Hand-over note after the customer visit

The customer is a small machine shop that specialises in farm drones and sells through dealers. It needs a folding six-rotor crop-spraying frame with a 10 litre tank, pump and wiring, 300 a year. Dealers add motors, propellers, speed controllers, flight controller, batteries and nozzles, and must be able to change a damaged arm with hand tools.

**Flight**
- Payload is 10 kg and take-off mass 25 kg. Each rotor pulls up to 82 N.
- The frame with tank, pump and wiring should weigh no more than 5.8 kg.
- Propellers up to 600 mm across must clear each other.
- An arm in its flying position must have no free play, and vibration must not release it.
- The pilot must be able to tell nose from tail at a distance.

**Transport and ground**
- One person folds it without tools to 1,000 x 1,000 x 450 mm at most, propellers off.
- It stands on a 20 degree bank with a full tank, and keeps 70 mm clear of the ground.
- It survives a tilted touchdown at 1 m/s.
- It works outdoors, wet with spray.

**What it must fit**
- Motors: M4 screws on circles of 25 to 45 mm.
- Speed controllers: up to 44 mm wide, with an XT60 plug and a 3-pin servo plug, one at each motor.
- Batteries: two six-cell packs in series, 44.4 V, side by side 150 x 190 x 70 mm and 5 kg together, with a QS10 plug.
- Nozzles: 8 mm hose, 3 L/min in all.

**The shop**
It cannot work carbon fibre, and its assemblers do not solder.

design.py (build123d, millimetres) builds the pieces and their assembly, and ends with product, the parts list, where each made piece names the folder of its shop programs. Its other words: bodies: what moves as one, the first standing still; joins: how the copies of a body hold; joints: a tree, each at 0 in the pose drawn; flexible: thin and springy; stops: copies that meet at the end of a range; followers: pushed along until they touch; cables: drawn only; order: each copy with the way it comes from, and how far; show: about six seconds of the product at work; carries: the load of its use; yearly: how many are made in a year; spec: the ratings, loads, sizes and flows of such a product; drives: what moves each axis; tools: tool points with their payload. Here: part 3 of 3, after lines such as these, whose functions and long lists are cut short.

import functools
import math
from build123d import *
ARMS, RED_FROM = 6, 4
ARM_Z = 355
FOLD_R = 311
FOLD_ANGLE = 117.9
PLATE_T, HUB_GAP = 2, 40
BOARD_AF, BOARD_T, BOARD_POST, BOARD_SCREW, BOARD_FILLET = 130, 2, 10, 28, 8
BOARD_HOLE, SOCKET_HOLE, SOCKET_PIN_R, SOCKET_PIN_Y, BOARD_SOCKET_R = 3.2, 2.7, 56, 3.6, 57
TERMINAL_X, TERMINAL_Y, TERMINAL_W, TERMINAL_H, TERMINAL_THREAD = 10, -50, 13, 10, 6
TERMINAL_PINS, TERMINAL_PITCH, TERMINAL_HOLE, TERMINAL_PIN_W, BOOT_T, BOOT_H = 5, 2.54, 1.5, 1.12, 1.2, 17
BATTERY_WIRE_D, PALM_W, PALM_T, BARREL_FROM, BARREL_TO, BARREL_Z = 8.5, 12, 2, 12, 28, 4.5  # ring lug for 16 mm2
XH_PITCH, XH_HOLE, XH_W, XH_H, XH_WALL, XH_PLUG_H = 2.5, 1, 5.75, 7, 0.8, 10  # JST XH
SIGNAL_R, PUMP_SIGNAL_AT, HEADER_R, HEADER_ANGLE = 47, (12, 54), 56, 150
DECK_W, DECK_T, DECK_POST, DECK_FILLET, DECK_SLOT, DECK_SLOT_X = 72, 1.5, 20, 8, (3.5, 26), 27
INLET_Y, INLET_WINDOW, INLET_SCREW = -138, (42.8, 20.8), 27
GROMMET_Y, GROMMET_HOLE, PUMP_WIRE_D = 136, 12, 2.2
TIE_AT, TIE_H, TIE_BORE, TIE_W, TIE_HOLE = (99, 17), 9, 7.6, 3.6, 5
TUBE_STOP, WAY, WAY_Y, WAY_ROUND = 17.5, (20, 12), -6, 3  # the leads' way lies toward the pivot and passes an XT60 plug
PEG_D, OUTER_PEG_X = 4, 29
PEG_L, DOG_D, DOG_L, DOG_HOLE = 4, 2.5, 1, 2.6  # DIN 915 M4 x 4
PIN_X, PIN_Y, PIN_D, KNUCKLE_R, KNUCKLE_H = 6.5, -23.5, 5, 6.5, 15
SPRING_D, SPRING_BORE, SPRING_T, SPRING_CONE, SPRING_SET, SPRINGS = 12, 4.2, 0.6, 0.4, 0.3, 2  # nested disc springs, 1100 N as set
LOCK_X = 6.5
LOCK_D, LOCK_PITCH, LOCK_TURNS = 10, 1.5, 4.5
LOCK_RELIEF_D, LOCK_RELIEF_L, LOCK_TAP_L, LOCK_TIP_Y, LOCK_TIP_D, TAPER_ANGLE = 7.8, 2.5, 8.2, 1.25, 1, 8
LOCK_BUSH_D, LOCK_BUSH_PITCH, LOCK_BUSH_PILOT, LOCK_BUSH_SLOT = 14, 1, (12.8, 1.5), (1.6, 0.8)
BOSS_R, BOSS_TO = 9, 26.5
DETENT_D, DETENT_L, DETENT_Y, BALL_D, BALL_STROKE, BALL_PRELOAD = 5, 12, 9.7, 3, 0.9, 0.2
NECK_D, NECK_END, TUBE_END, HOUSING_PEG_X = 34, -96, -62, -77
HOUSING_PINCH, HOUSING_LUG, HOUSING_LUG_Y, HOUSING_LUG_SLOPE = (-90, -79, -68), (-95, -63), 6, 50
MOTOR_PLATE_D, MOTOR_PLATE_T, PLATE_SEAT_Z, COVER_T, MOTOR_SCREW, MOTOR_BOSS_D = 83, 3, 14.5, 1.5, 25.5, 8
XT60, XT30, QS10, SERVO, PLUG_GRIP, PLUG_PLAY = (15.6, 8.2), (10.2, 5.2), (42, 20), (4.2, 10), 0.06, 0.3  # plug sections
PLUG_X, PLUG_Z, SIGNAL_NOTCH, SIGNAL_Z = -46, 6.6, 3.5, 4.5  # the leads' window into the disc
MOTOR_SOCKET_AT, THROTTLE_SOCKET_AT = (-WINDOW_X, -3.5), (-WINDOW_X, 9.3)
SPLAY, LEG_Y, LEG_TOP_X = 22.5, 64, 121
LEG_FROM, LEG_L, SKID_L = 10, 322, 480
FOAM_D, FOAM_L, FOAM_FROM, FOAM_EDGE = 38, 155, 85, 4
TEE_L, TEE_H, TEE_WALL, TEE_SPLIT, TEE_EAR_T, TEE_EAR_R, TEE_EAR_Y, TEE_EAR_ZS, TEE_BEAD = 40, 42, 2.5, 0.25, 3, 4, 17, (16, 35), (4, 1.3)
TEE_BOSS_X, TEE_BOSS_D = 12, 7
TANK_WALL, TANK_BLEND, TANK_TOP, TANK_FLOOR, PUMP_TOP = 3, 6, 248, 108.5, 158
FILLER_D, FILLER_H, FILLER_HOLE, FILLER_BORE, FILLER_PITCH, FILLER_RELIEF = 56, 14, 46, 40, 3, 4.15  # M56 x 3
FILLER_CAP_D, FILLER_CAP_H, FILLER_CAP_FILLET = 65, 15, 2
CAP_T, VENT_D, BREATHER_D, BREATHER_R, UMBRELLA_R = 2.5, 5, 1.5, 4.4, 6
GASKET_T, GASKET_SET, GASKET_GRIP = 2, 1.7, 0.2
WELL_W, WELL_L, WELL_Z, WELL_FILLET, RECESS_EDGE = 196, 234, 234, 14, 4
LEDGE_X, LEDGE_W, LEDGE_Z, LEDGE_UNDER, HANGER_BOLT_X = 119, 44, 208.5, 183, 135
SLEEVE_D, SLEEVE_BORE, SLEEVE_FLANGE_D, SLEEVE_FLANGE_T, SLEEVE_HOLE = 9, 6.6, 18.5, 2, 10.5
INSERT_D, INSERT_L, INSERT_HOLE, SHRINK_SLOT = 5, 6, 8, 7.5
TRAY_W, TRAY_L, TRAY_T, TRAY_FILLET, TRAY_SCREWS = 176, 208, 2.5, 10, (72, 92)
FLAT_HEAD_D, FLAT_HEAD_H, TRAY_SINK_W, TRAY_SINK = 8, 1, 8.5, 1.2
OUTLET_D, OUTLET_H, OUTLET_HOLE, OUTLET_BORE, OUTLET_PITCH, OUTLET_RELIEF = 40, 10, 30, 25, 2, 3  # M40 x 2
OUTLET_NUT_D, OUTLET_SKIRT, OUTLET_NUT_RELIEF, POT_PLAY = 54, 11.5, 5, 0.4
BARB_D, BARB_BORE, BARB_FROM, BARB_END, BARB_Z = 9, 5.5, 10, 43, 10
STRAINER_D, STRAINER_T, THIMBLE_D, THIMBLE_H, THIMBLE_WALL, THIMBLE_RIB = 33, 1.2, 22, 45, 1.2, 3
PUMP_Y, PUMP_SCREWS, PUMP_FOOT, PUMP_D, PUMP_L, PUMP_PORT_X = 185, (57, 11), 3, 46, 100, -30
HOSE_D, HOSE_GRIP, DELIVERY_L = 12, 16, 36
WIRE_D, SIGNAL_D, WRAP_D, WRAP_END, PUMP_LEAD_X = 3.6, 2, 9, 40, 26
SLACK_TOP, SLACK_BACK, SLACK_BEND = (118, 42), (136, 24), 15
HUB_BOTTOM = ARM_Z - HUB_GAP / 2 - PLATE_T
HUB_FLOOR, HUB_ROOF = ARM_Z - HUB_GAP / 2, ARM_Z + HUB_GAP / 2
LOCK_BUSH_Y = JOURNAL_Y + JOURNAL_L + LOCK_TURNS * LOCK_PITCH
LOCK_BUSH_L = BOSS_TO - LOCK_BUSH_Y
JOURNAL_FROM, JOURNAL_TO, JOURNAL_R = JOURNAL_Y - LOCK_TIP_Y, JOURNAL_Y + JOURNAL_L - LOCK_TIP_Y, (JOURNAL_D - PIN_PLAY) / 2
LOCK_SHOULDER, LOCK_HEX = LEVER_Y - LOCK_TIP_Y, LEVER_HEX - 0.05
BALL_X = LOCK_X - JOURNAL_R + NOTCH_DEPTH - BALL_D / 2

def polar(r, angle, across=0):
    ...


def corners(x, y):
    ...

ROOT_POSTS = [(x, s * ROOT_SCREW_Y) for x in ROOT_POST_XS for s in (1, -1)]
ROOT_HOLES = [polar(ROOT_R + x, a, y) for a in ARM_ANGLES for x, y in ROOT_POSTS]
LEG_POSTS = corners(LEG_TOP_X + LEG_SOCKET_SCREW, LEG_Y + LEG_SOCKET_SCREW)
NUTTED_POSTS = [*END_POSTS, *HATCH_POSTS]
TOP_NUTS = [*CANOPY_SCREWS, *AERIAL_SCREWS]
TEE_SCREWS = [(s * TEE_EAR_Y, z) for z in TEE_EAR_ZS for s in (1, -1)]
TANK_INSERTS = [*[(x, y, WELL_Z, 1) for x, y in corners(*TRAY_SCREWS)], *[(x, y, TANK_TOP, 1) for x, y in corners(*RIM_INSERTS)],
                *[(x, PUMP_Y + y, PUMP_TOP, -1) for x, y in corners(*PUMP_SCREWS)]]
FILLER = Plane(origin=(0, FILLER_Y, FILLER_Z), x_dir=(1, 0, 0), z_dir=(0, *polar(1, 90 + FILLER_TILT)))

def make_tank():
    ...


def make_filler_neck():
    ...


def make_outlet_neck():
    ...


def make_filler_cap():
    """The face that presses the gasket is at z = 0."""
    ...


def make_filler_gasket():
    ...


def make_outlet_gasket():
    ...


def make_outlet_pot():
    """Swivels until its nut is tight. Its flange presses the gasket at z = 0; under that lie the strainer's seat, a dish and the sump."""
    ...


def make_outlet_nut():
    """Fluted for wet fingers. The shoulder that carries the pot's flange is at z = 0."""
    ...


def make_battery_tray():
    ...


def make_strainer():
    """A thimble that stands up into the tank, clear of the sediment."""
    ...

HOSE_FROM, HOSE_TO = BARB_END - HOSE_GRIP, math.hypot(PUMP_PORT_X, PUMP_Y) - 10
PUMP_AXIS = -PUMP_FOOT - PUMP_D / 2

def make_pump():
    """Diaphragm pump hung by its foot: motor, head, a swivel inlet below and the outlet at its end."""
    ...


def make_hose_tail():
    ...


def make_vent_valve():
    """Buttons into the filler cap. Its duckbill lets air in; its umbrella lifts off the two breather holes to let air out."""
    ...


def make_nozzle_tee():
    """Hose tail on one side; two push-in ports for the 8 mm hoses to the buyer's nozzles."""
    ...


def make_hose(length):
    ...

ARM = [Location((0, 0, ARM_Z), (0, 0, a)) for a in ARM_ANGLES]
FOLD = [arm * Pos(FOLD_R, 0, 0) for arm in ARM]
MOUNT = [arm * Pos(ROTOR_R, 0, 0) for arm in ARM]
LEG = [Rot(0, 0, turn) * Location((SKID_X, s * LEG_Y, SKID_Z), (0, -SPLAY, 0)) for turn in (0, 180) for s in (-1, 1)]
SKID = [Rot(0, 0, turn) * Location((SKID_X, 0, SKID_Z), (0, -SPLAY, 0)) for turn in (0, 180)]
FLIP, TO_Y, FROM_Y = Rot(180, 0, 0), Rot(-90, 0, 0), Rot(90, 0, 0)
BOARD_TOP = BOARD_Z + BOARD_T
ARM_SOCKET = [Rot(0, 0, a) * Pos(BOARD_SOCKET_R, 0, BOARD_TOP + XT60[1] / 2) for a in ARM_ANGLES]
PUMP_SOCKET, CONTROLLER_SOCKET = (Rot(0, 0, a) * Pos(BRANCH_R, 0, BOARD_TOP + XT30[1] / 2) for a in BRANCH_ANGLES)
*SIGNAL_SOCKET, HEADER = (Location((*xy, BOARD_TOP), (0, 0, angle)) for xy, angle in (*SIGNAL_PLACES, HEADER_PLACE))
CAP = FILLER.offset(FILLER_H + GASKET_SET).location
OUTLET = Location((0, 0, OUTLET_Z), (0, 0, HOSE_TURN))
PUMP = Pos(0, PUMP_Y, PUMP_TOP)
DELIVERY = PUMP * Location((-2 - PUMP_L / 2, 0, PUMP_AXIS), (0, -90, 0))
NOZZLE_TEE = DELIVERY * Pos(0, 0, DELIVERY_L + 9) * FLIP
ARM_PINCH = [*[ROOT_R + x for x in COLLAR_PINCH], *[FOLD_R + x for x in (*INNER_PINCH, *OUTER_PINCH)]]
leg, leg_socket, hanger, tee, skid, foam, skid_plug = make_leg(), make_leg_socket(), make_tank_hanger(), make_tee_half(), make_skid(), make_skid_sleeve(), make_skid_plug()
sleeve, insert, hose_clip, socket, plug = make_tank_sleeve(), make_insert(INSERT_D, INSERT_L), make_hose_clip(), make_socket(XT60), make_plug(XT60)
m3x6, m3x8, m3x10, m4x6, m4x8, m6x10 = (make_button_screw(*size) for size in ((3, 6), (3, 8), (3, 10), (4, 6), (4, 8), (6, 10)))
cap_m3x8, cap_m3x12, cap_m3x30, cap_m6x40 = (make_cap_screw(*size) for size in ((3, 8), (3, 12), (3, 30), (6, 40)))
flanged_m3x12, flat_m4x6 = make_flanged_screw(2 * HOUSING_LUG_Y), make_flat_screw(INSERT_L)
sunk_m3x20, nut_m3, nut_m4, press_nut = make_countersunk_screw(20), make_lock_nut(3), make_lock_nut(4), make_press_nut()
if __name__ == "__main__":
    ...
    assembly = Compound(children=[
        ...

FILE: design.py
        *[at * Pos(TEE_SPLIT + TEE_EAR_T, y, z) * Rot(0, 90, 0) * cap_m3x12 for at in LEG for y, z in TEE_SCREWS],  # Tee screw
        *[at * Pos(-TEE_SPLIT - TEE_EAR_T, y, z) * Rot(0, -90, 0) * nut_m3 for at in LEG for y, z in TEE_SCREWS],  # Tee nut
        *[at * Pos(TEE_BOSS_X, 0, 0) * Rot(0, 90, 0) * cap_m3x30 for at in LEG],  # Skid bolt
        *[at * Pos(-TEE_BOSS_X, 0, 0) * Rot(0, -90, 0) * nut_m3 for at in LEG],  # Skid nut
        *[at * TO_Y * Pos(0, 0, -SKID_L / 2) * skid for at in SKID],  # Skid
        *[at * end * Pos(0, 0, FOAM_FROM) * foam for at in SKID for end in (FROM_Y, TO_Y)],  # Skid sleeve
        *[at * end * Pos(0, 0, SKID_L / 2) * skid_plug for at in SKID for end in (FROM_Y, TO_Y)],  # Skid plug

        Location((0, 0, 0)) * make_tank(),  # Tank-1
        *[Location((x, y, z), (90 - 90 * up, 0, 0)) * insert for x, y, z, up in TANK_INSERTS],  # Tank insert
        *[Location((x, y, LEDGE_UNDER)) * sleeve for x, y in corners(HANGER_BOLT_X, LEG_Y)],  # Tank sleeve
        *[Location((x, y, LEDGE_UNDER - SLEEVE_FLANGE_T)) * FLIP * cap_m6x40 for x, y in corners(HANGER_BOLT_X, LEG_Y)],  # Tank bolt
        FILLER.location * make_filler_neck(),  # Filler neck-1
        Location((0, 0, TANK_FLOOR), (180, 0, 0)) * make_outlet_neck(),  # Outlet neck-1
        CAP * make_filler_cap(),  # Filler cap-1
        CAP * Pos(0, 0, -GASKET_T) * make_filler_gasket(),  # Filler gasket-1
        CAP * make_vent_valve(),  # Vent valve-1
        Location((0, 0, WELL_Z)) * make_battery_tray(),  # Battery tray-1
        *[Location((x, y, WELL_Z + TRAY_T - TRAY_SINK)) * flat_m4x6 for x, y in corners(*TRAY_SCREWS)],  # Tray screw
        OUTLET * make_outlet_pot(),  # Outlet pot-1
        OUTLET * Pos(0, 0, -CAP_T) * make_outlet_nut(),  # Outlet nut-1
        OUTLET * Pos(0, BARB_FROM, -BARB_Z) * TO_Y * make_hose_tail(),  # Hose tail-1
        OUTLET * make_outlet_gasket(),  # Outlet gasket-1
        OUTLET * Pos(0, 0, -STRAINER_T) * make_strainer(),  # Strainer-1
        PUMP * make_pump(),  # Pump-1
        *[PUMP * Pos(x, y, -PUMP_FOOT) * FLIP * m4x8 for x, y in corners(*PUMP_SCREWS)],  # Pump screw
        OUTLET * Pos(0, HOSE_FROM, -BARB_Z) * TO_Y * make_hose(HOSE_TO - HOSE_FROM),  # Suction hose-1
        *[OUTLET * Pos(0, y, -BARB_Z) * TO_Y * hose_clip for y in (HOSE_FROM + 5, HOSE_TO - 5)],  # Hose clip
        DELIVERY * make_hose(DELIVERY_L),  # Delivery hose-1
        *[DELIVERY * Pos(0, 0, z) * hose_clip for z in (5, DELIVERY_L - 5)],  # Hose clip
        NOZZLE_TEE * make_nozzle_tee(),  # Nozzle tee-1
    ])


# ---- Names of copies, and directions and points in the product's frame
def copies(piece, count, group=0):
    return [f"{piece}-{group * count + i + 1}" for i in range(count)]


def tinted(piece, k):
    return f"Black {piece}-{k + 1}" if k < RED_FROM else f"Red {piece}-{k - RED_FROM + 1}"


def point(place, x, y, z):
    return [round(v, 3) for v in (place * Pos(x, y, z)).position]


def way(place, x, y, z):
    return [round(v, 6) for v in (place * Pos(x, y, z)).position - place.position]


def put(what, toward=None, travel=0):
    return {"put": what if isinstance(what, list) else [what], **({"from": toward, "travel": travel} if toward else {})}


UP, DOWN = [0, 0, 1], [0, 0, -1]


def arm_steps(k):
    n, pinch, pegs, bushes = k + 1, copies("Arm pinch screw", len(ARM_PINCH), k), copies("Tube peg", 2, k), copies("Pivot bush", 2, k)
    out, back, side, other = (way(ARM[k], *v) for v in ((1, 0, 0), (-1, 0, 0), (0, 1, 0), (0, -1, 0)))
    cover = [put(f"Motor cover-{n}"), put(copies("Mount nut", 4, k), DOWN, 6)]
    mount = [put(tinted("motor housing", k)), put(copies("Housing insert", 3, k), other, 20), put(f"@cover {n}", DOWN, 30), put([f"Motor socket-{n}", f"Throttle socket-{n}"], UP, 30),
             put(f"Motor plate-{n}", UP, 10), put(copies("Mount screw", 4, k), UP, 30)]
    fork = [put(tinted("outer hinge", k)), put(f"Lock seat-{n}", side, 20)]
    arm = [put(tinted("inner hinge", k)), put(bushes[0], UP, 20), put(bushes[1], DOWN, 20), put(f"@fork {n}", out, 25),
           put(f"Pivot pin-{n}", UP, 45), *[put(spring, DOWN, 12) for spring in copies("Disc spring", SPRINGS, k)], put(f"Pivot nut-{n}", DOWN, 12),
           put(f"Lock screw-{n}", side, 30), put(f"Lock bush-{n}", side, 20), put(tinted("lock lever", k), side, 12), put(f"Lever screw-{n}", side, 10),
           put([f"Detent-{n}", f"Detent ball-{n}"], back, 55),
           put(f"Stub-{n}", back, 45), put(tinted("root collar", k), back, 40), put(f"Arm tube-{n}", out, 45), put(pegs[0], UP, 10), put(pinch, side, 30),
           put(f"@mount {n}", out, 40), put(pegs[1], UP, 10), put(copies("Housing screw", 3, k), side, 30)]
    return [{"group": f"{name} {n}", "steps": steps} for name, steps in (("cover", cover), ("mount", mount), ("fork", fork), ("arm", arm))]


def root_steps(k):
    n = k + 1
    return [put(f"@arm {n}", UP, 45), put(copies("Bottom screw", len(ROOT_POSTS), k), DOWN, 12), put(f"Arm plug-{n}", way(ARM[k], 1, 0, 0), 9), put(f"Signal plug-{n}", UP, 10)]


def gear_steps(side):
    legs, steps = (2 * side, 2 * side + 1), []
    down, out, back, along = (way(LEG[2 * side], *v) for v in ((0, 0, -1), (1, 0, 0), (-1, 0, 0), (0, 1, 0)))
    ahead = [-v for v in along]
    pegs = copies("Leg peg", 4, side)
    steps += [put([f"Leg-{i + 1}" for i in legs], down, 40), put(pegs[0::2], along, 10), put(copies("Leg pinch screw", 4, side), along, 25),
              put([f"Tank hanger-{i + 1}" for i in legs], down, 240), put(pegs[1::2], along, 10), put(copies("Hanger pinch screw", 4, side), along, 25),
              put([f"Tee half-{2 * i + 1}" for i in legs], back, 20), put(f"Skid-{side + 1}", out, 25), put([f"Tee half-{2 * i + 2}" for i in legs], out, 20),
              put(copies("Tee screw", 8, side), out, 25), put(copies("Tee nut", 8, side), back, 20), put(copies("Skid bolt", 2, side), out, 35), put(copies("Skid nut", 2, side), back, 12)]
    for i, end in zip(legs, (ahead, along)):
        steps += [put(f"Skid sleeve-{i + 1}", end, 160), put(f"Skid plug-{i + 1}", end, 15)]
    return steps


FILLER_AXIS = way(CAP, 0, 0, 1)
HOSE_WAY, PUMP_WAY = way(OUTLET, 0, 1, 0), way(DELIVERY, 0, 0, 1)
SOLDERED = [*copies("Board socket", ARMS), "Pump socket-1", "Controller socket-1", "Controller header-1", *copies("Signal socket", len(SIGNAL_SOCKET))]
ORDER = [
    *[step for k in range(ARMS) for step in arm_steps(k)],
    {"group": "board", "steps": [put("Power board-1"), put(SOLDERED, UP, 10), put(copies("Board terminal", 2), UP, 10)]},
    {"group": "outlet", "steps": [put("Outlet pot-1"), put("Outlet nut-1", DOWN, 30), put("Hose tail-1", HOSE_WAY, 15), put("Strainer-1", UP, 15), put("Outlet gasket-1", UP, 15)]},
    {"group": "filler cap", "steps": [put("Filler cap-1"), put("Vent valve-1", FILLER_AXIS, 12), put("Filler gasket-1", way(CAP, 0, 0, -1), 15)]},
    {"group": "top", "steps": [put("Top plate-1"), put(copies("Press nut", len(TOP_NUTS)), DOWN, 6), put(copies("Aerial screw", 2), UP, 10)]},
    {"group": "tank", "steps": [
        put("Tank-1"), put("Filler neck-1", FILLER_AXIS, 8), put("Outlet neck-1", DOWN, 8), put(copies("Tank insert", 8), UP, 30), put(copies("Tank insert", 4, 2), DOWN, 60), put("Battery tray-1", UP, 45), put(copies("Tray screw", 4), UP, 30),
        put("@outlet", DOWN, 15), put("Suction hose-1", HOSE_WAY, 25), put(copies("Hose clip", 2), HOSE_WAY, 160), put("Pump-1", HOSE_WAY, 70), put(copies("Pump screw", 4), DOWN, 20),
        put("Delivery hose-1", PUMP_WAY, 20), put(copies("Hose clip", 2, 1), PUMP_WAY, 40), put("Nozzle tee-1", PUMP_WAY, 20), put("@filler cap", FILLER_AXIS, 20)]},
    put("Bottom plate-1"), put(copies("Plate doubler", 4), UP, 10), put(copies("Hub standoff", 4 + len(NUTTED_POSTS))[4:], UP, 12), put(copies("Standoff nut", len(NUTTED_POSTS)), DOWN, 12),
    put(copies("Leg socket", 4), DOWN, 20), put(copies("Socket screw", 12), UP, 12), put(copies("Hub standoff", 4), UP, 12),
    put("Battery inlet-1", DOWN, 15), put(copies("Inlet screw", 2), DOWN, 15), put(copies("Inlet nut", 2), UP, 12),
    put(copies("Spacer screw", 4), DOWN, 10), put(copies("Board spacer", 4), UP, 10), put("@board", UP, 40), put(copies("Deck standoff", 4), UP, 12),
    put(copies("Ring lug", 2), UP, 10), put(copies("Terminal screw", 2), UP, 15), put(copies("Terminal boot", 2), UP, 20),
    put("Controller deck-1", UP, 10), put(copies("Deck screw", 4), UP, 10), put(copies("Lead tie", ARMS), UP, 8),
    *[step for k in range(ARMS) for step in root_steps(k)],
    put(copies("Side panel", ARMS), UP, 45), put("@top", UP, 10), put(copies("Top screw", len(ROOT_HOLES + LEG_POSTS + NUTTED_POSTS)), UP, 12),
    *gear_steps(0), *gear_steps(1),
    put("@tank", DOWN, 260), put(copies("Tank sleeve", 4), DOWN, 40), put(copies("Tank bolt", 4), DOWN, 50),
    put("Grommet-1", UP, 8), {"put": ["Pump plug-1"], "path": [[0, 9, 0], [0, 0, 14], [0, -25, 0], [0, 0, 60]]}, put(f"Signal plug-{ARMS + 1}", UP, 40),
    put("Canopy-1", UP, 10), put(copies("Canopy screw", 4), UP, 15),
]

BODIES, JOINTS, STOPS, FOLLOWERS, JOINS = {"frame": ["Bottom plate-1"]}, [], [], [], []
UNLOCKED, FOLDED_AHEAD = 360 * LOCK_TURNS, (115, 90)

for k in range(ARMS):
    n, ahead = k + 1, [(k - i) % ARMS for i in (1, 2)]
    BODIES[f"arm {n}"] = [tinted("outer hinge", k), tinted("motor housing", k), *[f"{p}-{n}" for p in ("Pivot pin", "Pivot nut", "Lock seat", "Arm tube", "Motor socket", "Throttle socket", "Motor plate", "Motor cover")],
                          *copies("Arm pinch screw", len(ARM_PINCH), k)[-2:], *copies("Tube peg", 2, k), *copies("Mount screw", 4, k), *copies("Mount nut", 4, k),
                          *copies("Housing screw", 3, k), *copies("Housing insert", 3, k), *copies("Disc spring", SPRINGS, k)]
    BODIES[f"lever {n}"] = [f"Lock screw-{n}", tinted("lock lever", k), f"Lever screw-{n}"]
    BODIES[f"ball {n}"] = [f"Detent ball-{n}"]
    JOINTS += [{"name": f"lock {n}", "type": "screw", "on": "frame", "moves": f"lever {n}", "at": point(FOLD[k], LOCK_X, BOSS_TO, 0), "axis": way(FOLD[k], 0, 1, 0),
                "pitch": LOCK_PITCH, "range": [0, UNLOCKED], "holds_by": [f"Detent ball-{n}", f"Lock screw-{n}"]},
               {"name": f"detent {n}", "type": "slide", "on": "frame", "moves": f"ball {n}", "at": point(FOLD[k], BALL_X, DETENT_Y, 0), "axis": way(FOLD[k], 1, 0, 0),
                "range": [BALL_PRELOAD - BALL_STROKE, BALL_PRELOAD]},
               # All arms fold the same way round, each past the next, until its motor housing lies against the next arm's hinge.
               {"name": f"fold {n}", "type": "hinge", "on": "frame", "moves": f"arm {n}", "at": point(FOLD[k], PIN_X, PIN_Y, 0), "axis": DOWN, "range": [0, FOLD_ANGLE],
                "after": {**{f"lock {i + 1}": UNLOCKED for i in (k, *ahead)}, **{f"fold {i + 1}": angle for i, angle in zip(ahead, FOLDED_AHEAD)}},
                "holds_by": [f"Lock screw-{n}", f"Lock seat-{n}"]}]
    FOLLOWERS += [{"joint": f"detent {n}", "between": [f"Detent ball-{n}", f"Lock screw-{n}"], "toward": 1}]
    STOPS += [{"joint": f"lock {n}", "at": 0, "between": [f"Lock screw-{n}", f"Lock seat-{n}"]},
              {"joint": f"lock {n}", "at": UNLOCKED, "between": [f"Lock screw-{n}", f"Lock bush-{n}"]},
              {"joint": f"fold {n}", "at": 0, "between": [tinted("outer hinge", k), tinted("inner hinge", k)]},
              {"joint": f"fold {n}", "at": FOLD_ANGLE, "between": [tinted("motor housing", k), tinted("outer hinge", ahead[0])]}]
    JOINS += [[f"Stub-{n}", tinted("root collar", k), "clamp"], [f"Stub-{n}", tinted("inner hinge", k), "clamp"],
              [f"Arm tube-{n}", tinted("outer hinge", k), "clamp"], [f"Arm tube-{n}", tinted("motor housing", k), "clamp"],
              *[[bush, tinted("inner hinge", k), "press"] for bush in copies("Pivot bush", 2, k)],
              [f"Lock seat-{n}", tinted("outer hinge", k), "press"], [f"Lead tie-{n}", "Bottom plate-1", "press"],
              *[[insert, tinted("motor housing", k), "press"] for insert in copies("Housing insert", 3, k)],  # their knurls are melted in
              *[[nut, f"Motor cover-{n}", "press"] for nut in copies("Mount nut", 4, k)],
              [f"Arm plug-{n}", f"Board socket-{n}", "press"]]  # plugs hold by their sprung pins and pull out by hand
for i in range(len(LEG)):
    n, skid_name = i + 1, f"Skid-{i // 2 + 1}"
    JOINS += [[f"Leg-{n}", f"Leg socket-{n}", "clamp"], [f"Leg-{n}", f"Tank hanger-{n}", "clamp"], [f"Skid sleeve-{n}", skid_name, "press"], [f"Skid plug-{n}", skid_name, "press"],
              *[[f"Leg-{n}", half, "clamp"] for half in copies("Tee half", 2, i)]]
JOINS += [*[[name, "Power board-1", "solder"] for name in SOLDERED], ["Pump plug-1", "Pump socket-1", "press"],
          *[[f"Signal plug-{i + 1}", f"Signal socket-{i + 1}", "press"] for i in range(len(SIGNAL_SOCKET))],
          *[[f"Board terminal-{n}", other, "press"] for n in (1, 2) for other in ("Power board-1", f"Terminal boot-{n}")],
          ["Filler gasket-1", "Filler cap-1", "press"], ["Vent valve-1", "Filler cap-1", "press"],  # both rubber pieces button in
          *[[name, "Top plate-1", "press"] for name in copies("Press nut", len(TOP_NUTS))],
          *[[name, "Tank-1", "press"] for name in copies("Tank insert", len(TANK_INSERTS))],  # their knurls are melted in
          ["Hose tail-1", "Outlet pot-1", "weld"], *[[name, "Suction hose-1", "crimp"] for name in copies("Hose clip", 2)],
          ["Suction hose-1", "Hose tail-1", "press"], ["Suction hose-1", "Pump-1", "press"], ["Filler neck-1", "Tank-1", "weld"], ["Outlet neck-1", "Tank-1", "weld"],  # spin welds
          ["Delivery hose-1", "Pump-1", "press"], ["Delivery hose-1", "Nozzle tee-1", "press"], *[[name, "Delivery hose-1", "crimp"] for name in copies("Hose clip", 2, 1)]]
BODIES["cap"] = ["Filler cap-1", "Filler gasket-1", "Vent valve-1"]
JOINTS += [{"name": "filler cap", "type": "screw", "on": "frame", "moves": "cap", "at": point(CAP, 0, 0, 0), "axis": FILLER_AXIS, "pitch": FILLER_PITCH, "range": [0, 1080], "comes_out": True}]


# One rail: the buyer's two 6-cell packs in series, 44.4 V (50.4 V full). It gives 68 A in hover, and 6 x 31 + 1.4 + 0.6 = 188 A for seconds at full thrust.
# It enters at the battery inlet (180 A, 300 A peak), ahead of the packs, and runs through two 16 mm2 silicone leads, whose ring lugs are screwed to 250 A
# terminals on the power board. That plug is the only stop; as on other multirotors no fuse lies in the rotors' path, where it would drop the aircraft.
# Each arm takes 11 A (31 A at full thrust) from its board socket through two 14 AWG leads, inside stub, hinge and tube, to the socket under its motor
# housing; a twin throttle lead runs with them from a signal socket to the throttle socket. There the buyer plugs in a speed controller.
# The pump takes 1.4 A through a 3 A fuse; its third core comes from the seventh signal socket. The flight controller's power module takes 0.6 A, and reads
# the packs' voltage, at the controller socket behind a 3 A fuse of its own; the controller's seven outputs and ground plug into the header.
def across_fold(k, y=0, z=0):
    out, body = way(ARM[k], 1, 0, 0), f"arm {k + 1}"
    return [[on, point(FOLD[k], x, WAY_Y + y, z), out] for on, x in (("frame", SLACK_BACK[0] + SLACK_BEND - FOLD_R), ("frame", -WAY_ROUND), (body, WAY_ROUND), (body, WRAP_END))]


def arm_loom(k, left, up):
    """From the tie that keeps all pull off the plugs, through the bow that pays out the 32 which the fold draws, to beyond the fold."""
    low = TIE_H - HUB_GAP / 2
    bow = [(*TIE_AT, low, 90), (*SLACK_TOP, 0.7 * low, 0), (*SLACK_BACK, 0.4 * low, -90), (SLACK_BACK[0], WAY_Y + SLACK_BEND, 0.3 * low, -90)]
    return [*[["frame", point(ARM[k] * Location((x, y, z), (0, 0, a)), 0, left, up), way(ARM[k], *polar(1, a), 0)] for x, y, z, a in bow], *across_fold(k, left, up)]


def arm_lead(k, s):
    out, body, apart, (x, y) = way(ARM[k], 1, 0, 0), f"arm {k + 1}", s * (WIRE_D / 2 + 0.05), MOTOR_SOCKET_AT
    return [["frame", point(ARM_SOCKET[k], 24, s * SOCKET_PIN_Y, 0), out], *arm_loom(k, 0, apart), [body, point(MOUNT[k], NECK_END, y + apart, 2), out],
            *[[body, point(MOUNT[k], along, y + apart, PLUG_Z), out] for along in (PLUG_X, x - XT60[1] / 2 - BOOT_T)]]


def throttle_lead(k):
    out, body, (x, y), top = way(ARM[k], 1, 0, 0), f"arm {k + 1}", THROTTLE_SOCKET_AT, BOARD_TOP + XH_PLUG_H - ARM_Z
    return [["frame", point(ARM[k], SIGNAL_R, 0, top), UP], ["frame", point(ARM[k], SIGNAL_R + 8, 0, top + 8), out], ["frame", point(ARM_SOCKET[k], 24, 0, XT60[1]), out],
            *arm_loom(k, 2.4, 0), [body, point(MOUNT[k], NECK_END, y / 2, 2), out],
            *[[body, point(MOUNT[k], along, y, SIGNAL_Z), out] for along in (PLUG_X, x - SERVO[1] / 2 - BOOT_T)]]


def battery_lead(s):
    x, start, bend = s * TERMINAL_X, HUB_BOTTOM + 10, 3.1 * BATTERY_WIRE_D
    return [["frame", [x, INLET_Y, start], UP], ["frame", [x, INLET_Y + bend, start + bend], [0, 1, 0]], ["frame", [x, TERMINAL_Y - BARREL_TO, BOARD_TOP + TERMINAL_H + BARREL_Z], [0, 1, 0]]]


def pump_lead(s):
    """It runs down the tail beside the gutter."""
    x, behind = s * PUMP_WIRE_D, PUMP_Y + 62
    aside, signal = x + PUMP_LEAD_X, SIGNAL_SOCKET[-1]
    start = [["frame", point(PUMP_SOCKET, 24, -x, 0), [0, 1, 0]]] if s else [["frame", point(signal, 0, 0, XH_PLUG_H), UP], ["frame", point(signal, 0, 8, XH_PLUG_H + 8), [0, 1, 0]]]
    return [*start, ["frame", [x, GROMMET_Y - 14, BOARD_TOP + 4], [0, 1, 0]], ["frame", [x, GROMMET_Y, HUB_FLOOR + 4], DOWN], ["frame", [x, GROMMET_Y, HUB_BOTTOM - 8], DOWN],
            ["frame", [aside, behind - 42, TANK_TOP + 5], [0, 0.6, -0.8]], ["frame", [aside, behind, TANK_TOP - 50], DOWN], ["frame", [aside, behind, PUMP_TOP - 4], DOWN],
            ["frame", [aside, PUMP_Y + PUMP_D / 2 - 2, PUMP_TOP + PUMP_AXIS], [0, -1, 0]]]


POLES = ((1, "red rubber"), (-1, "black rubber"))
# A springy spiral wrap binds each arm's leads from the hub to beyond the fold: it guards them there, and pushes them back into the stub as the arm is straightened.
CABLES = [*[{"d": WIRE_D, "finish": colour, "through": arm_lead(k, s)} for k in range(ARMS) for s, colour in POLES],
          *[{"d": SIGNAL_D, "finish": "white rubber", "through": throttle_lead(k)} for k in range(ARMS)],
          *[{"d": WRAP_D, "finish": "black plastic", "through": across_fold(k)} for k in range(ARMS)],
          *[{"d": BATTERY_WIRE_D, "finish": colour, "through": battery_lead(s)} for s, colour in POLES],
          *[{"d": PUMP_WIRE_D, "finish": colour, "through": pump_lead(s)} for s, colour in (*POLES, (0, "white rubber"))]]


def thread(male, d, pitch, start, end):
    return {"male": male, "d": d, "pitch": pitch, "from": list(start), "to": list(end)}


def made(folder, material, finish, **more):
    return {"folder": folder, "material": material, "finish": finish, **more}


def standoff(length, stud):
    threads = [thread(False, 3, 0.5, (0, 0, length), (0, 0, length - 10)), *([thread(True, 3, 0.5, (0, 0, 0), (0, 0, -stud))] if stud else [])]
    return {"bought": f"hexagon standoff M3 x {length}, {'male-female' if stud else 'female-female'}", "material": "aluminium", "finish": BLACK, "grams": round(0.06 * length, 1), "threads": threads}


def steel_screw(name, grams, d, thread_end, finish="#2a2b2e stainless steel"):
    return {"bought": name, "material": "stainless steel 304", "finish": finish, "grams": grams, "threads": [thread(True, d, {3: 0.5, 4: 0.7}[d], (0, 0, 0), (0, 0, thread_end))]}


def connector(name, grams, finish="yellow plastic"):
    return {"bought": name, "material": "PA6", "finish": finish, "grams": grams}


ALLOY, GEAR_ALLOY, BRONZE = "aluminium 6061-T6", "aluminium 7075-T6", "phosphor bronze"
HUB_LAMINATE, LAMINATE, NYLON, CARBON = "G10 laminate", "phenolic laminate", "PA6-GF30", "#2c2e33 plastic"
PIN_STEEL = "stainless steel 420"
BLACK, RED, MILKY = "#1f2024 anodised", "#e0302c anodised", "#eceeee plastic"
TINTS = (("Black", BLACK), ("Red", RED))
BOSS_THREAD = thread(False, LOCK_BUSH_D, LOCK_BUSH_PITCH, (LOCK_X, BOSS_TO, 0), (LOCK_X, LOCK_BUSH_Y + LOCK_BUSH_PILOT[1], 0))
BUSH_THREADS = [thread(True, LOCK_BUSH_D, LOCK_BUSH_PITCH, (0, 0, LOCK_BUSH_PILOT[1]), (0, 0, LOCK_BUSH_L)), thread(False, LOCK_D, LOCK_PITCH, (0, 0, 0), (0, 0, LOCK_BUSH_L))]
DETENT = {"bought": "spring ball plunger M5 x 12 with locking patch, 15 to 22 N", "material": "stainless steel 303", "finish": "stainless steel"}
PEG = steel_screw("dog-point set screw DIN 915 M4 x 4 with locking patch", 0.25, PEG_D, PEG_L - DOG_L)
PRESS_NUT = {"bought": "knurled broaching nut M3 for laminates, 4.2 hole", "material": "stainless steel 304", "finish": "stainless steel", "grams": 0.3, "threads": [thread(False, 3, 0.5, (0, 0, 1.5), (0, 0, -1.5))]}
HOSE = {"bought": "polyurethane hose 12 x 9, 7 bar", "material": "TPE", "finish": "clear", "tube": HOSE_D}
SCREWS = {"ISO7380 M3x6": ("Spacer screw", "Deck screw", "Aerial screw"), "ISO4762 M3x8": ("Top screw",), "ISO7380 M3x8": ("Bottom screw", "Canopy screw"), "ISO7380 M3x10": ("Socket screw", "Inlet screw"),
          "ISO7380 M4x6": ("Lever screw",), "ISO7380 M4x8": ("Pump screw",), "ISO7380 M6x10": ("Terminal screw",),
          "ISO4762 M3x12": ("Arm pinch screw", "Leg pinch screw", "Hanger pinch screw", "Tee screw"), "ISO4762 M3x30": ("Skid bolt",), "ISO4762 M6x40": ("Tank bolt",),
          "ISO10642 M3x20": ("Mount screw",), "ISO10511 M3": ("Standoff nut", "Inlet nut", "Tee nut", "Skid nut"), "ISO10511 M4": ("Pivot nut",)}
DARK_SCREWS = ("Top screw", "Aerial screw", "Canopy screw", "Mount screw", "Arm pinch screw", "Hanger pinch screw")

product = {
    "name": "Folding agricultural spraying hexacopter frame, 10 L",
    "yearly": 300,
    "pieces": {
        "Top plate": made("top_plate", HUB_LAMINATE, CARBON),
        "Bottom plate": made("bottom_plate", HUB_LAMINATE, CARBON),
        "Plate doubler": made("plate_doubler", HUB_LAMINATE, CARBON),
        "Side panel": made("side_panel", LAMINATE, CARBON),
        "Canopy": made("canopy", "ASA", "#22252b plastic"),
        "Controller deck": made("controller_deck", LAMINATE, CARBON),
        "Power board": made("power_board", "FR4", "green plastic"),
        "Stub": made("stub", "aluminium 6063-T6", BLACK),
        **{f"{tint} root collar": made("root_collar", ALLOY, finish) for tint, finish in TINTS},
        **{f"{tint} inner hinge": made("inner_hinge", ALLOY, finish, threads=[BOSS_THREAD]) for tint, finish in TINTS},
        **{f"{tint} outer hinge": made("outer_hinge", ALLOY, finish) for tint, finish in TINTS},
        **{f"{tint} lock lever": made("lock_lever", ALLOY, finish) for tint, finish in TINTS},
        **{f"{tint} motor housing": made("motor_housing", NYLON, finish) for tint, finish in (("Black", "#1f2024 plastic"), ("Red", "#e0302c plastic"))},
        "Pivot pin": made("pivot_pin", PIN_STEEL, "stainless steel"),
        "Lock screw": made("lock_screw", PIN_STEEL, "stainless steel", threads=[thread(True, LOCK_D, LOCK_PITCH, (0, 0, JOURNAL_TO + LOCK_RELIEF_L), (0, 0, LOCK_SHOULDER))]),
        "Lock seat": made("lock_seat", BRONZE, "bronze"),
        "Lock bush": made("lock_bush", BRONZE, "bronze", threads=BUSH_THREADS),
        "Arm tube": made("arm_tube", ALLOY, BLACK),
        "Motor plate": made("motor_plate", LAMINATE, CARBON),
        "Motor cover": made("motor_cover", LAMINATE, CARBON),
        "Leg socket": made("leg_socket", ALLOY, BLACK),
        "Leg": made("leg", GEAR_ALLOY, BLACK),
        "Tank hanger": made("tank_hanger", ALLOY, BLACK),
        "Tee half": made("tee_half", NYLON, "black plastic"),
        "Skid": made("skid", GEAR_ALLOY, BLACK),
        "Skid sleeve": made("skid_sleeve", "foam", "#2a2c31 rubber"),
        "Skid plug": made("skid_plug", "TPE", "black rubber"),
        "Tank": made("tank", "HDPE", MILKY),  # a UV-stabilised grade
        "Filler neck": made("filler_neck", "HDPE", MILKY, threads=[thread(True, FILLER_D, FILLER_PITCH, (0, 0, FILLER_H), (0, 0, FILLER_RELIEF))]),
        "Outlet neck": made("outlet_neck", "HDPE", MILKY, threads=[thread(True, OUTLET_D, OUTLET_PITCH, (0, 0, OUTLET_H), (0, 0, OUTLET_RELIEF))]),
        "Filler cap": made("filler_cap", "HDPE", "white plastic", threads=[thread(False, FILLER_D, FILLER_PITCH, (0, 0, CAP_T - FILLER_CAP_H), (0, 0, -FILLER_RELIEF))]),
        "Outlet pot": made("outlet_pot", "PP", "black plastic"),
        "Outlet nut": made("outlet_nut", "PP", "black plastic", threads=[thread(False, OUTLET_D, OUTLET_PITCH, (0, 0, OUTLET_SKIRT), (0, 0, OUTLET_NUT_RELIEF))]),
        "Filler gasket": made("filler_gasket", "rubber EPDM", "black rubber"),
        "Outlet gasket": made("outlet_gasket", "rubber EPDM", "black rubber"),
        "Tank sleeve": made("tank_sleeve", ALLOY, BLACK),
        "Battery tray": made("battery_tray", LAMINATE, CARBON),
        "Hub standoff": standoff(HUB_GAP, 8),
        "Board spacer": standoff(BOARD_POST, 0),
        "Deck standoff": standoff(DECK_POST, 6),
        "Tank insert": {"bought": "INSERT M4x6"},
        "Press nut": PRESS_NUT,
        "Mount nut": PRESS_NUT,
        "Housing insert": {"bought": "INSERT M3x5"},
        "Housing screw": steel_screw("flanged button screw ISO 7380-2 M3 x 12 with locking patch", 0.9, 3, -2 * HOUSING_LUG_Y, "stainless steel"),
        "Tray screw": steel_screw("ultra-low-head socket screw M4 x 6 with locking patch", 0.9, 4, -INSERT_L),
        "Tube peg": PEG,
        "Leg peg": PEG,
        "Detent": {**DETENT, "grams": 0.9, "threads": [thread(True, DETENT_D, 0.8, (0, 0, 0), (0, 0, DETENT_L))]},
        "Detent ball": {**DETENT, "grams": 0.1},
        "Disc spring": {"bought": "disc spring 12 x 4.2 x 0.6, 550 N at 0.3", "material": "stainless spring steel 301", "finish": "stainless steel", "grams": 0.47, "flexible": True},
        "Strainer": {"bought": "flanged thimble strainer 22 x 45 with stainless gauze, 50 mesh (0.3)", "material": "PP", "finish": "blue plastic", "grams": 4},
        "Vent valve": {"bought": "push-in duckbill and umbrella valve for a 5 hole, lets air in at 5 mbar and out at 15", "material": "silicone", "finish": "white rubber", "grams": 0.2},
        "Pivot bush": {"bought": "flanged plain bearing 5 x 6 x 6 of fibre-filled polyamide, 80 MPa", "material": NYLON, "finish": "dark grey plastic", "grams": 0.1},
        "Board socket": connector("XT60PW-F board socket 500 V 30 A, 60 A peak", 4),
        "Arm plug": connector("XT60 male plug 500 V 30 A, 60 A peak", 4),
        "Motor socket": connector("XT60 female plug with moulded right-angle boot 500 V 30 A, 60 A peak", 6, "black plastic"),
        "Throttle socket": connector("keyed 3-pin servo socket with moulded right-angle boot", 1.2, "black plastic"),
        "Signal socket": connector("JST XH board socket, 2 pins, 250 V 3 A", 0.2, "white plastic"),
        "Signal plug": connector("JST XH plug, 2 pins, 250 V 3 A", 0.2, "white plastic"),
        "Controller header": connector("JST XH board socket, 8 pins, 250 V 3 A", 0.7, "white plastic"),
        "Controller socket": connector("XT30PW-F board socket 500 V 15 A, 30 A peak", 1.5),
        "Board terminal": {"bought": "press-fit power terminal M6, 25 pins, 250 A", "material": "brass C360", "finish": "tin", "grams": 13,
                           "threads": [thread(False, TERMINAL_THREAD, 1, (0, 0, TERMINAL_H), (0, 0, 0.5))]},
        "Ring lug": {"bought": "crimp ring lug 16 mm2 for M6", "material": "copper", "finish": "tin", "grams": 6},
        "Terminal boot": {"bought": "insulating boot for a 13 x 13 power terminal", "material": "silicone", "finish": "black rubber", "grams": 1.3},
        "Lead tie": {"bought": "push-mount cable tie for a 5 hole", "material": "PA6", "finish": "black plastic", "grams": 0.5},
        "Pump socket": connector("XT30PW-F board socket 500 V 15 A, 30 A peak", 1.5),
        "Pump plug": connector("XT30 male plug 500 V 15 A, 30 A peak", 1.5),
        "Battery inlet": connector("QS10 anti-spark plug in a panel flange, 500 V 180 A, 300 A peak", 50, "black plastic"),
        "Grommet": {"bought": "split strain-relief grommet for a flat lead, 12 hole", "material": "rubber", "finish": "black rubber", "grams": 0.6},
        "Pump": {"bought": "brushless diaphragm spray pump with its own controller, 48 V 60 W, 3.5 L/min, 5 bar", "material": "PA6-GF30", "finish": "black plastic", "grams": 340},
        "Hose tail": {"bought": "spin-weld hose tail 9", "material": "PP", "finish": "black plastic", "grams": 1.3},
        "Suction hose": {**HOSE, "grams": 9},
        "Delivery hose": {**HOSE, "grams": 2},
        "Nozzle tee": {"bought": "push-in tee for 8 mm hose with a 9 mm hose tail", "material": "acetal (POM)", "finish": "black plastic", "grams": 8},
        "Hose clip": {"bought": "stainless ear clip 12", "material": "stainless steel 304", "finish": "stainless steel", "grams": 1.2},
        **{name: {"bought": size, "finish": "#2a2b2e zinc flake" if name in DARK_SCREWS else "stainless steel"} for size, names in SCREWS.items() for name in names},
    },
    "bodies": BODIES,
    "joins": JOINS,
    "joints": JOINTS,
    "stops": STOPS,
    "followers": FOLLOWERS,
    "drives": [],  # the frame is sold without motors; its axes are worked by hand
    "cables": CABLES,
    "order": ORDER,
    "tools": [{"on": "Tank-1", "at": [0, 0, (TANK_TOP + TANK_FLOOR) / 2], "payload_kg": 10}],
    "carries": [{"on": ["Tank-1"], "newtons": 100}, {"on": ["Battery tray-1"], "newtons": 50}],
    "show": [{"move": {f"lock {k + 1}": UNLOCKED for k in range(ARMS)}, "seconds": 1},
             {"move": {f"fold {k + 1}": FOLD_ANGLE for k in range(ARMS)}, "seconds": 1.6},
             {"move": {"filler cap": 1080}, "seconds": 0.7}, {"move": {"filler cap": 0}, "seconds": 0.7},
             {"move": {f"fold {k + 1}": 0 for k in range(ARMS)}, "seconds": 1.6},
             {"move": {f"lock {k + 1}": 0 for k in range(ARMS)}, "seconds": 1}],
    "spec": {"grams": 5800,
             "volts": 44.4, "use": "outdoor, wet",
             "flows": [{"of": "water", "bar": 0.02, "in": point(CAP, 0, 0, -10), "out": point(OUTLET, 0, HOSE_TO - HOSE_GRIP - 5, -BARB_Z), "bore": 5}],
             "loads": [*[{"on": f"Motor plate-{k + 1}", "newtons": 82, "way": UP, "at": point(MOUNT[k], 0, 0, PLATE_SEAT_Z + MOTOR_PLATE_T)} for k in (0, RED_FROM)],
                       {"in": "Delivery hose-1", "bar": 5}]},
}
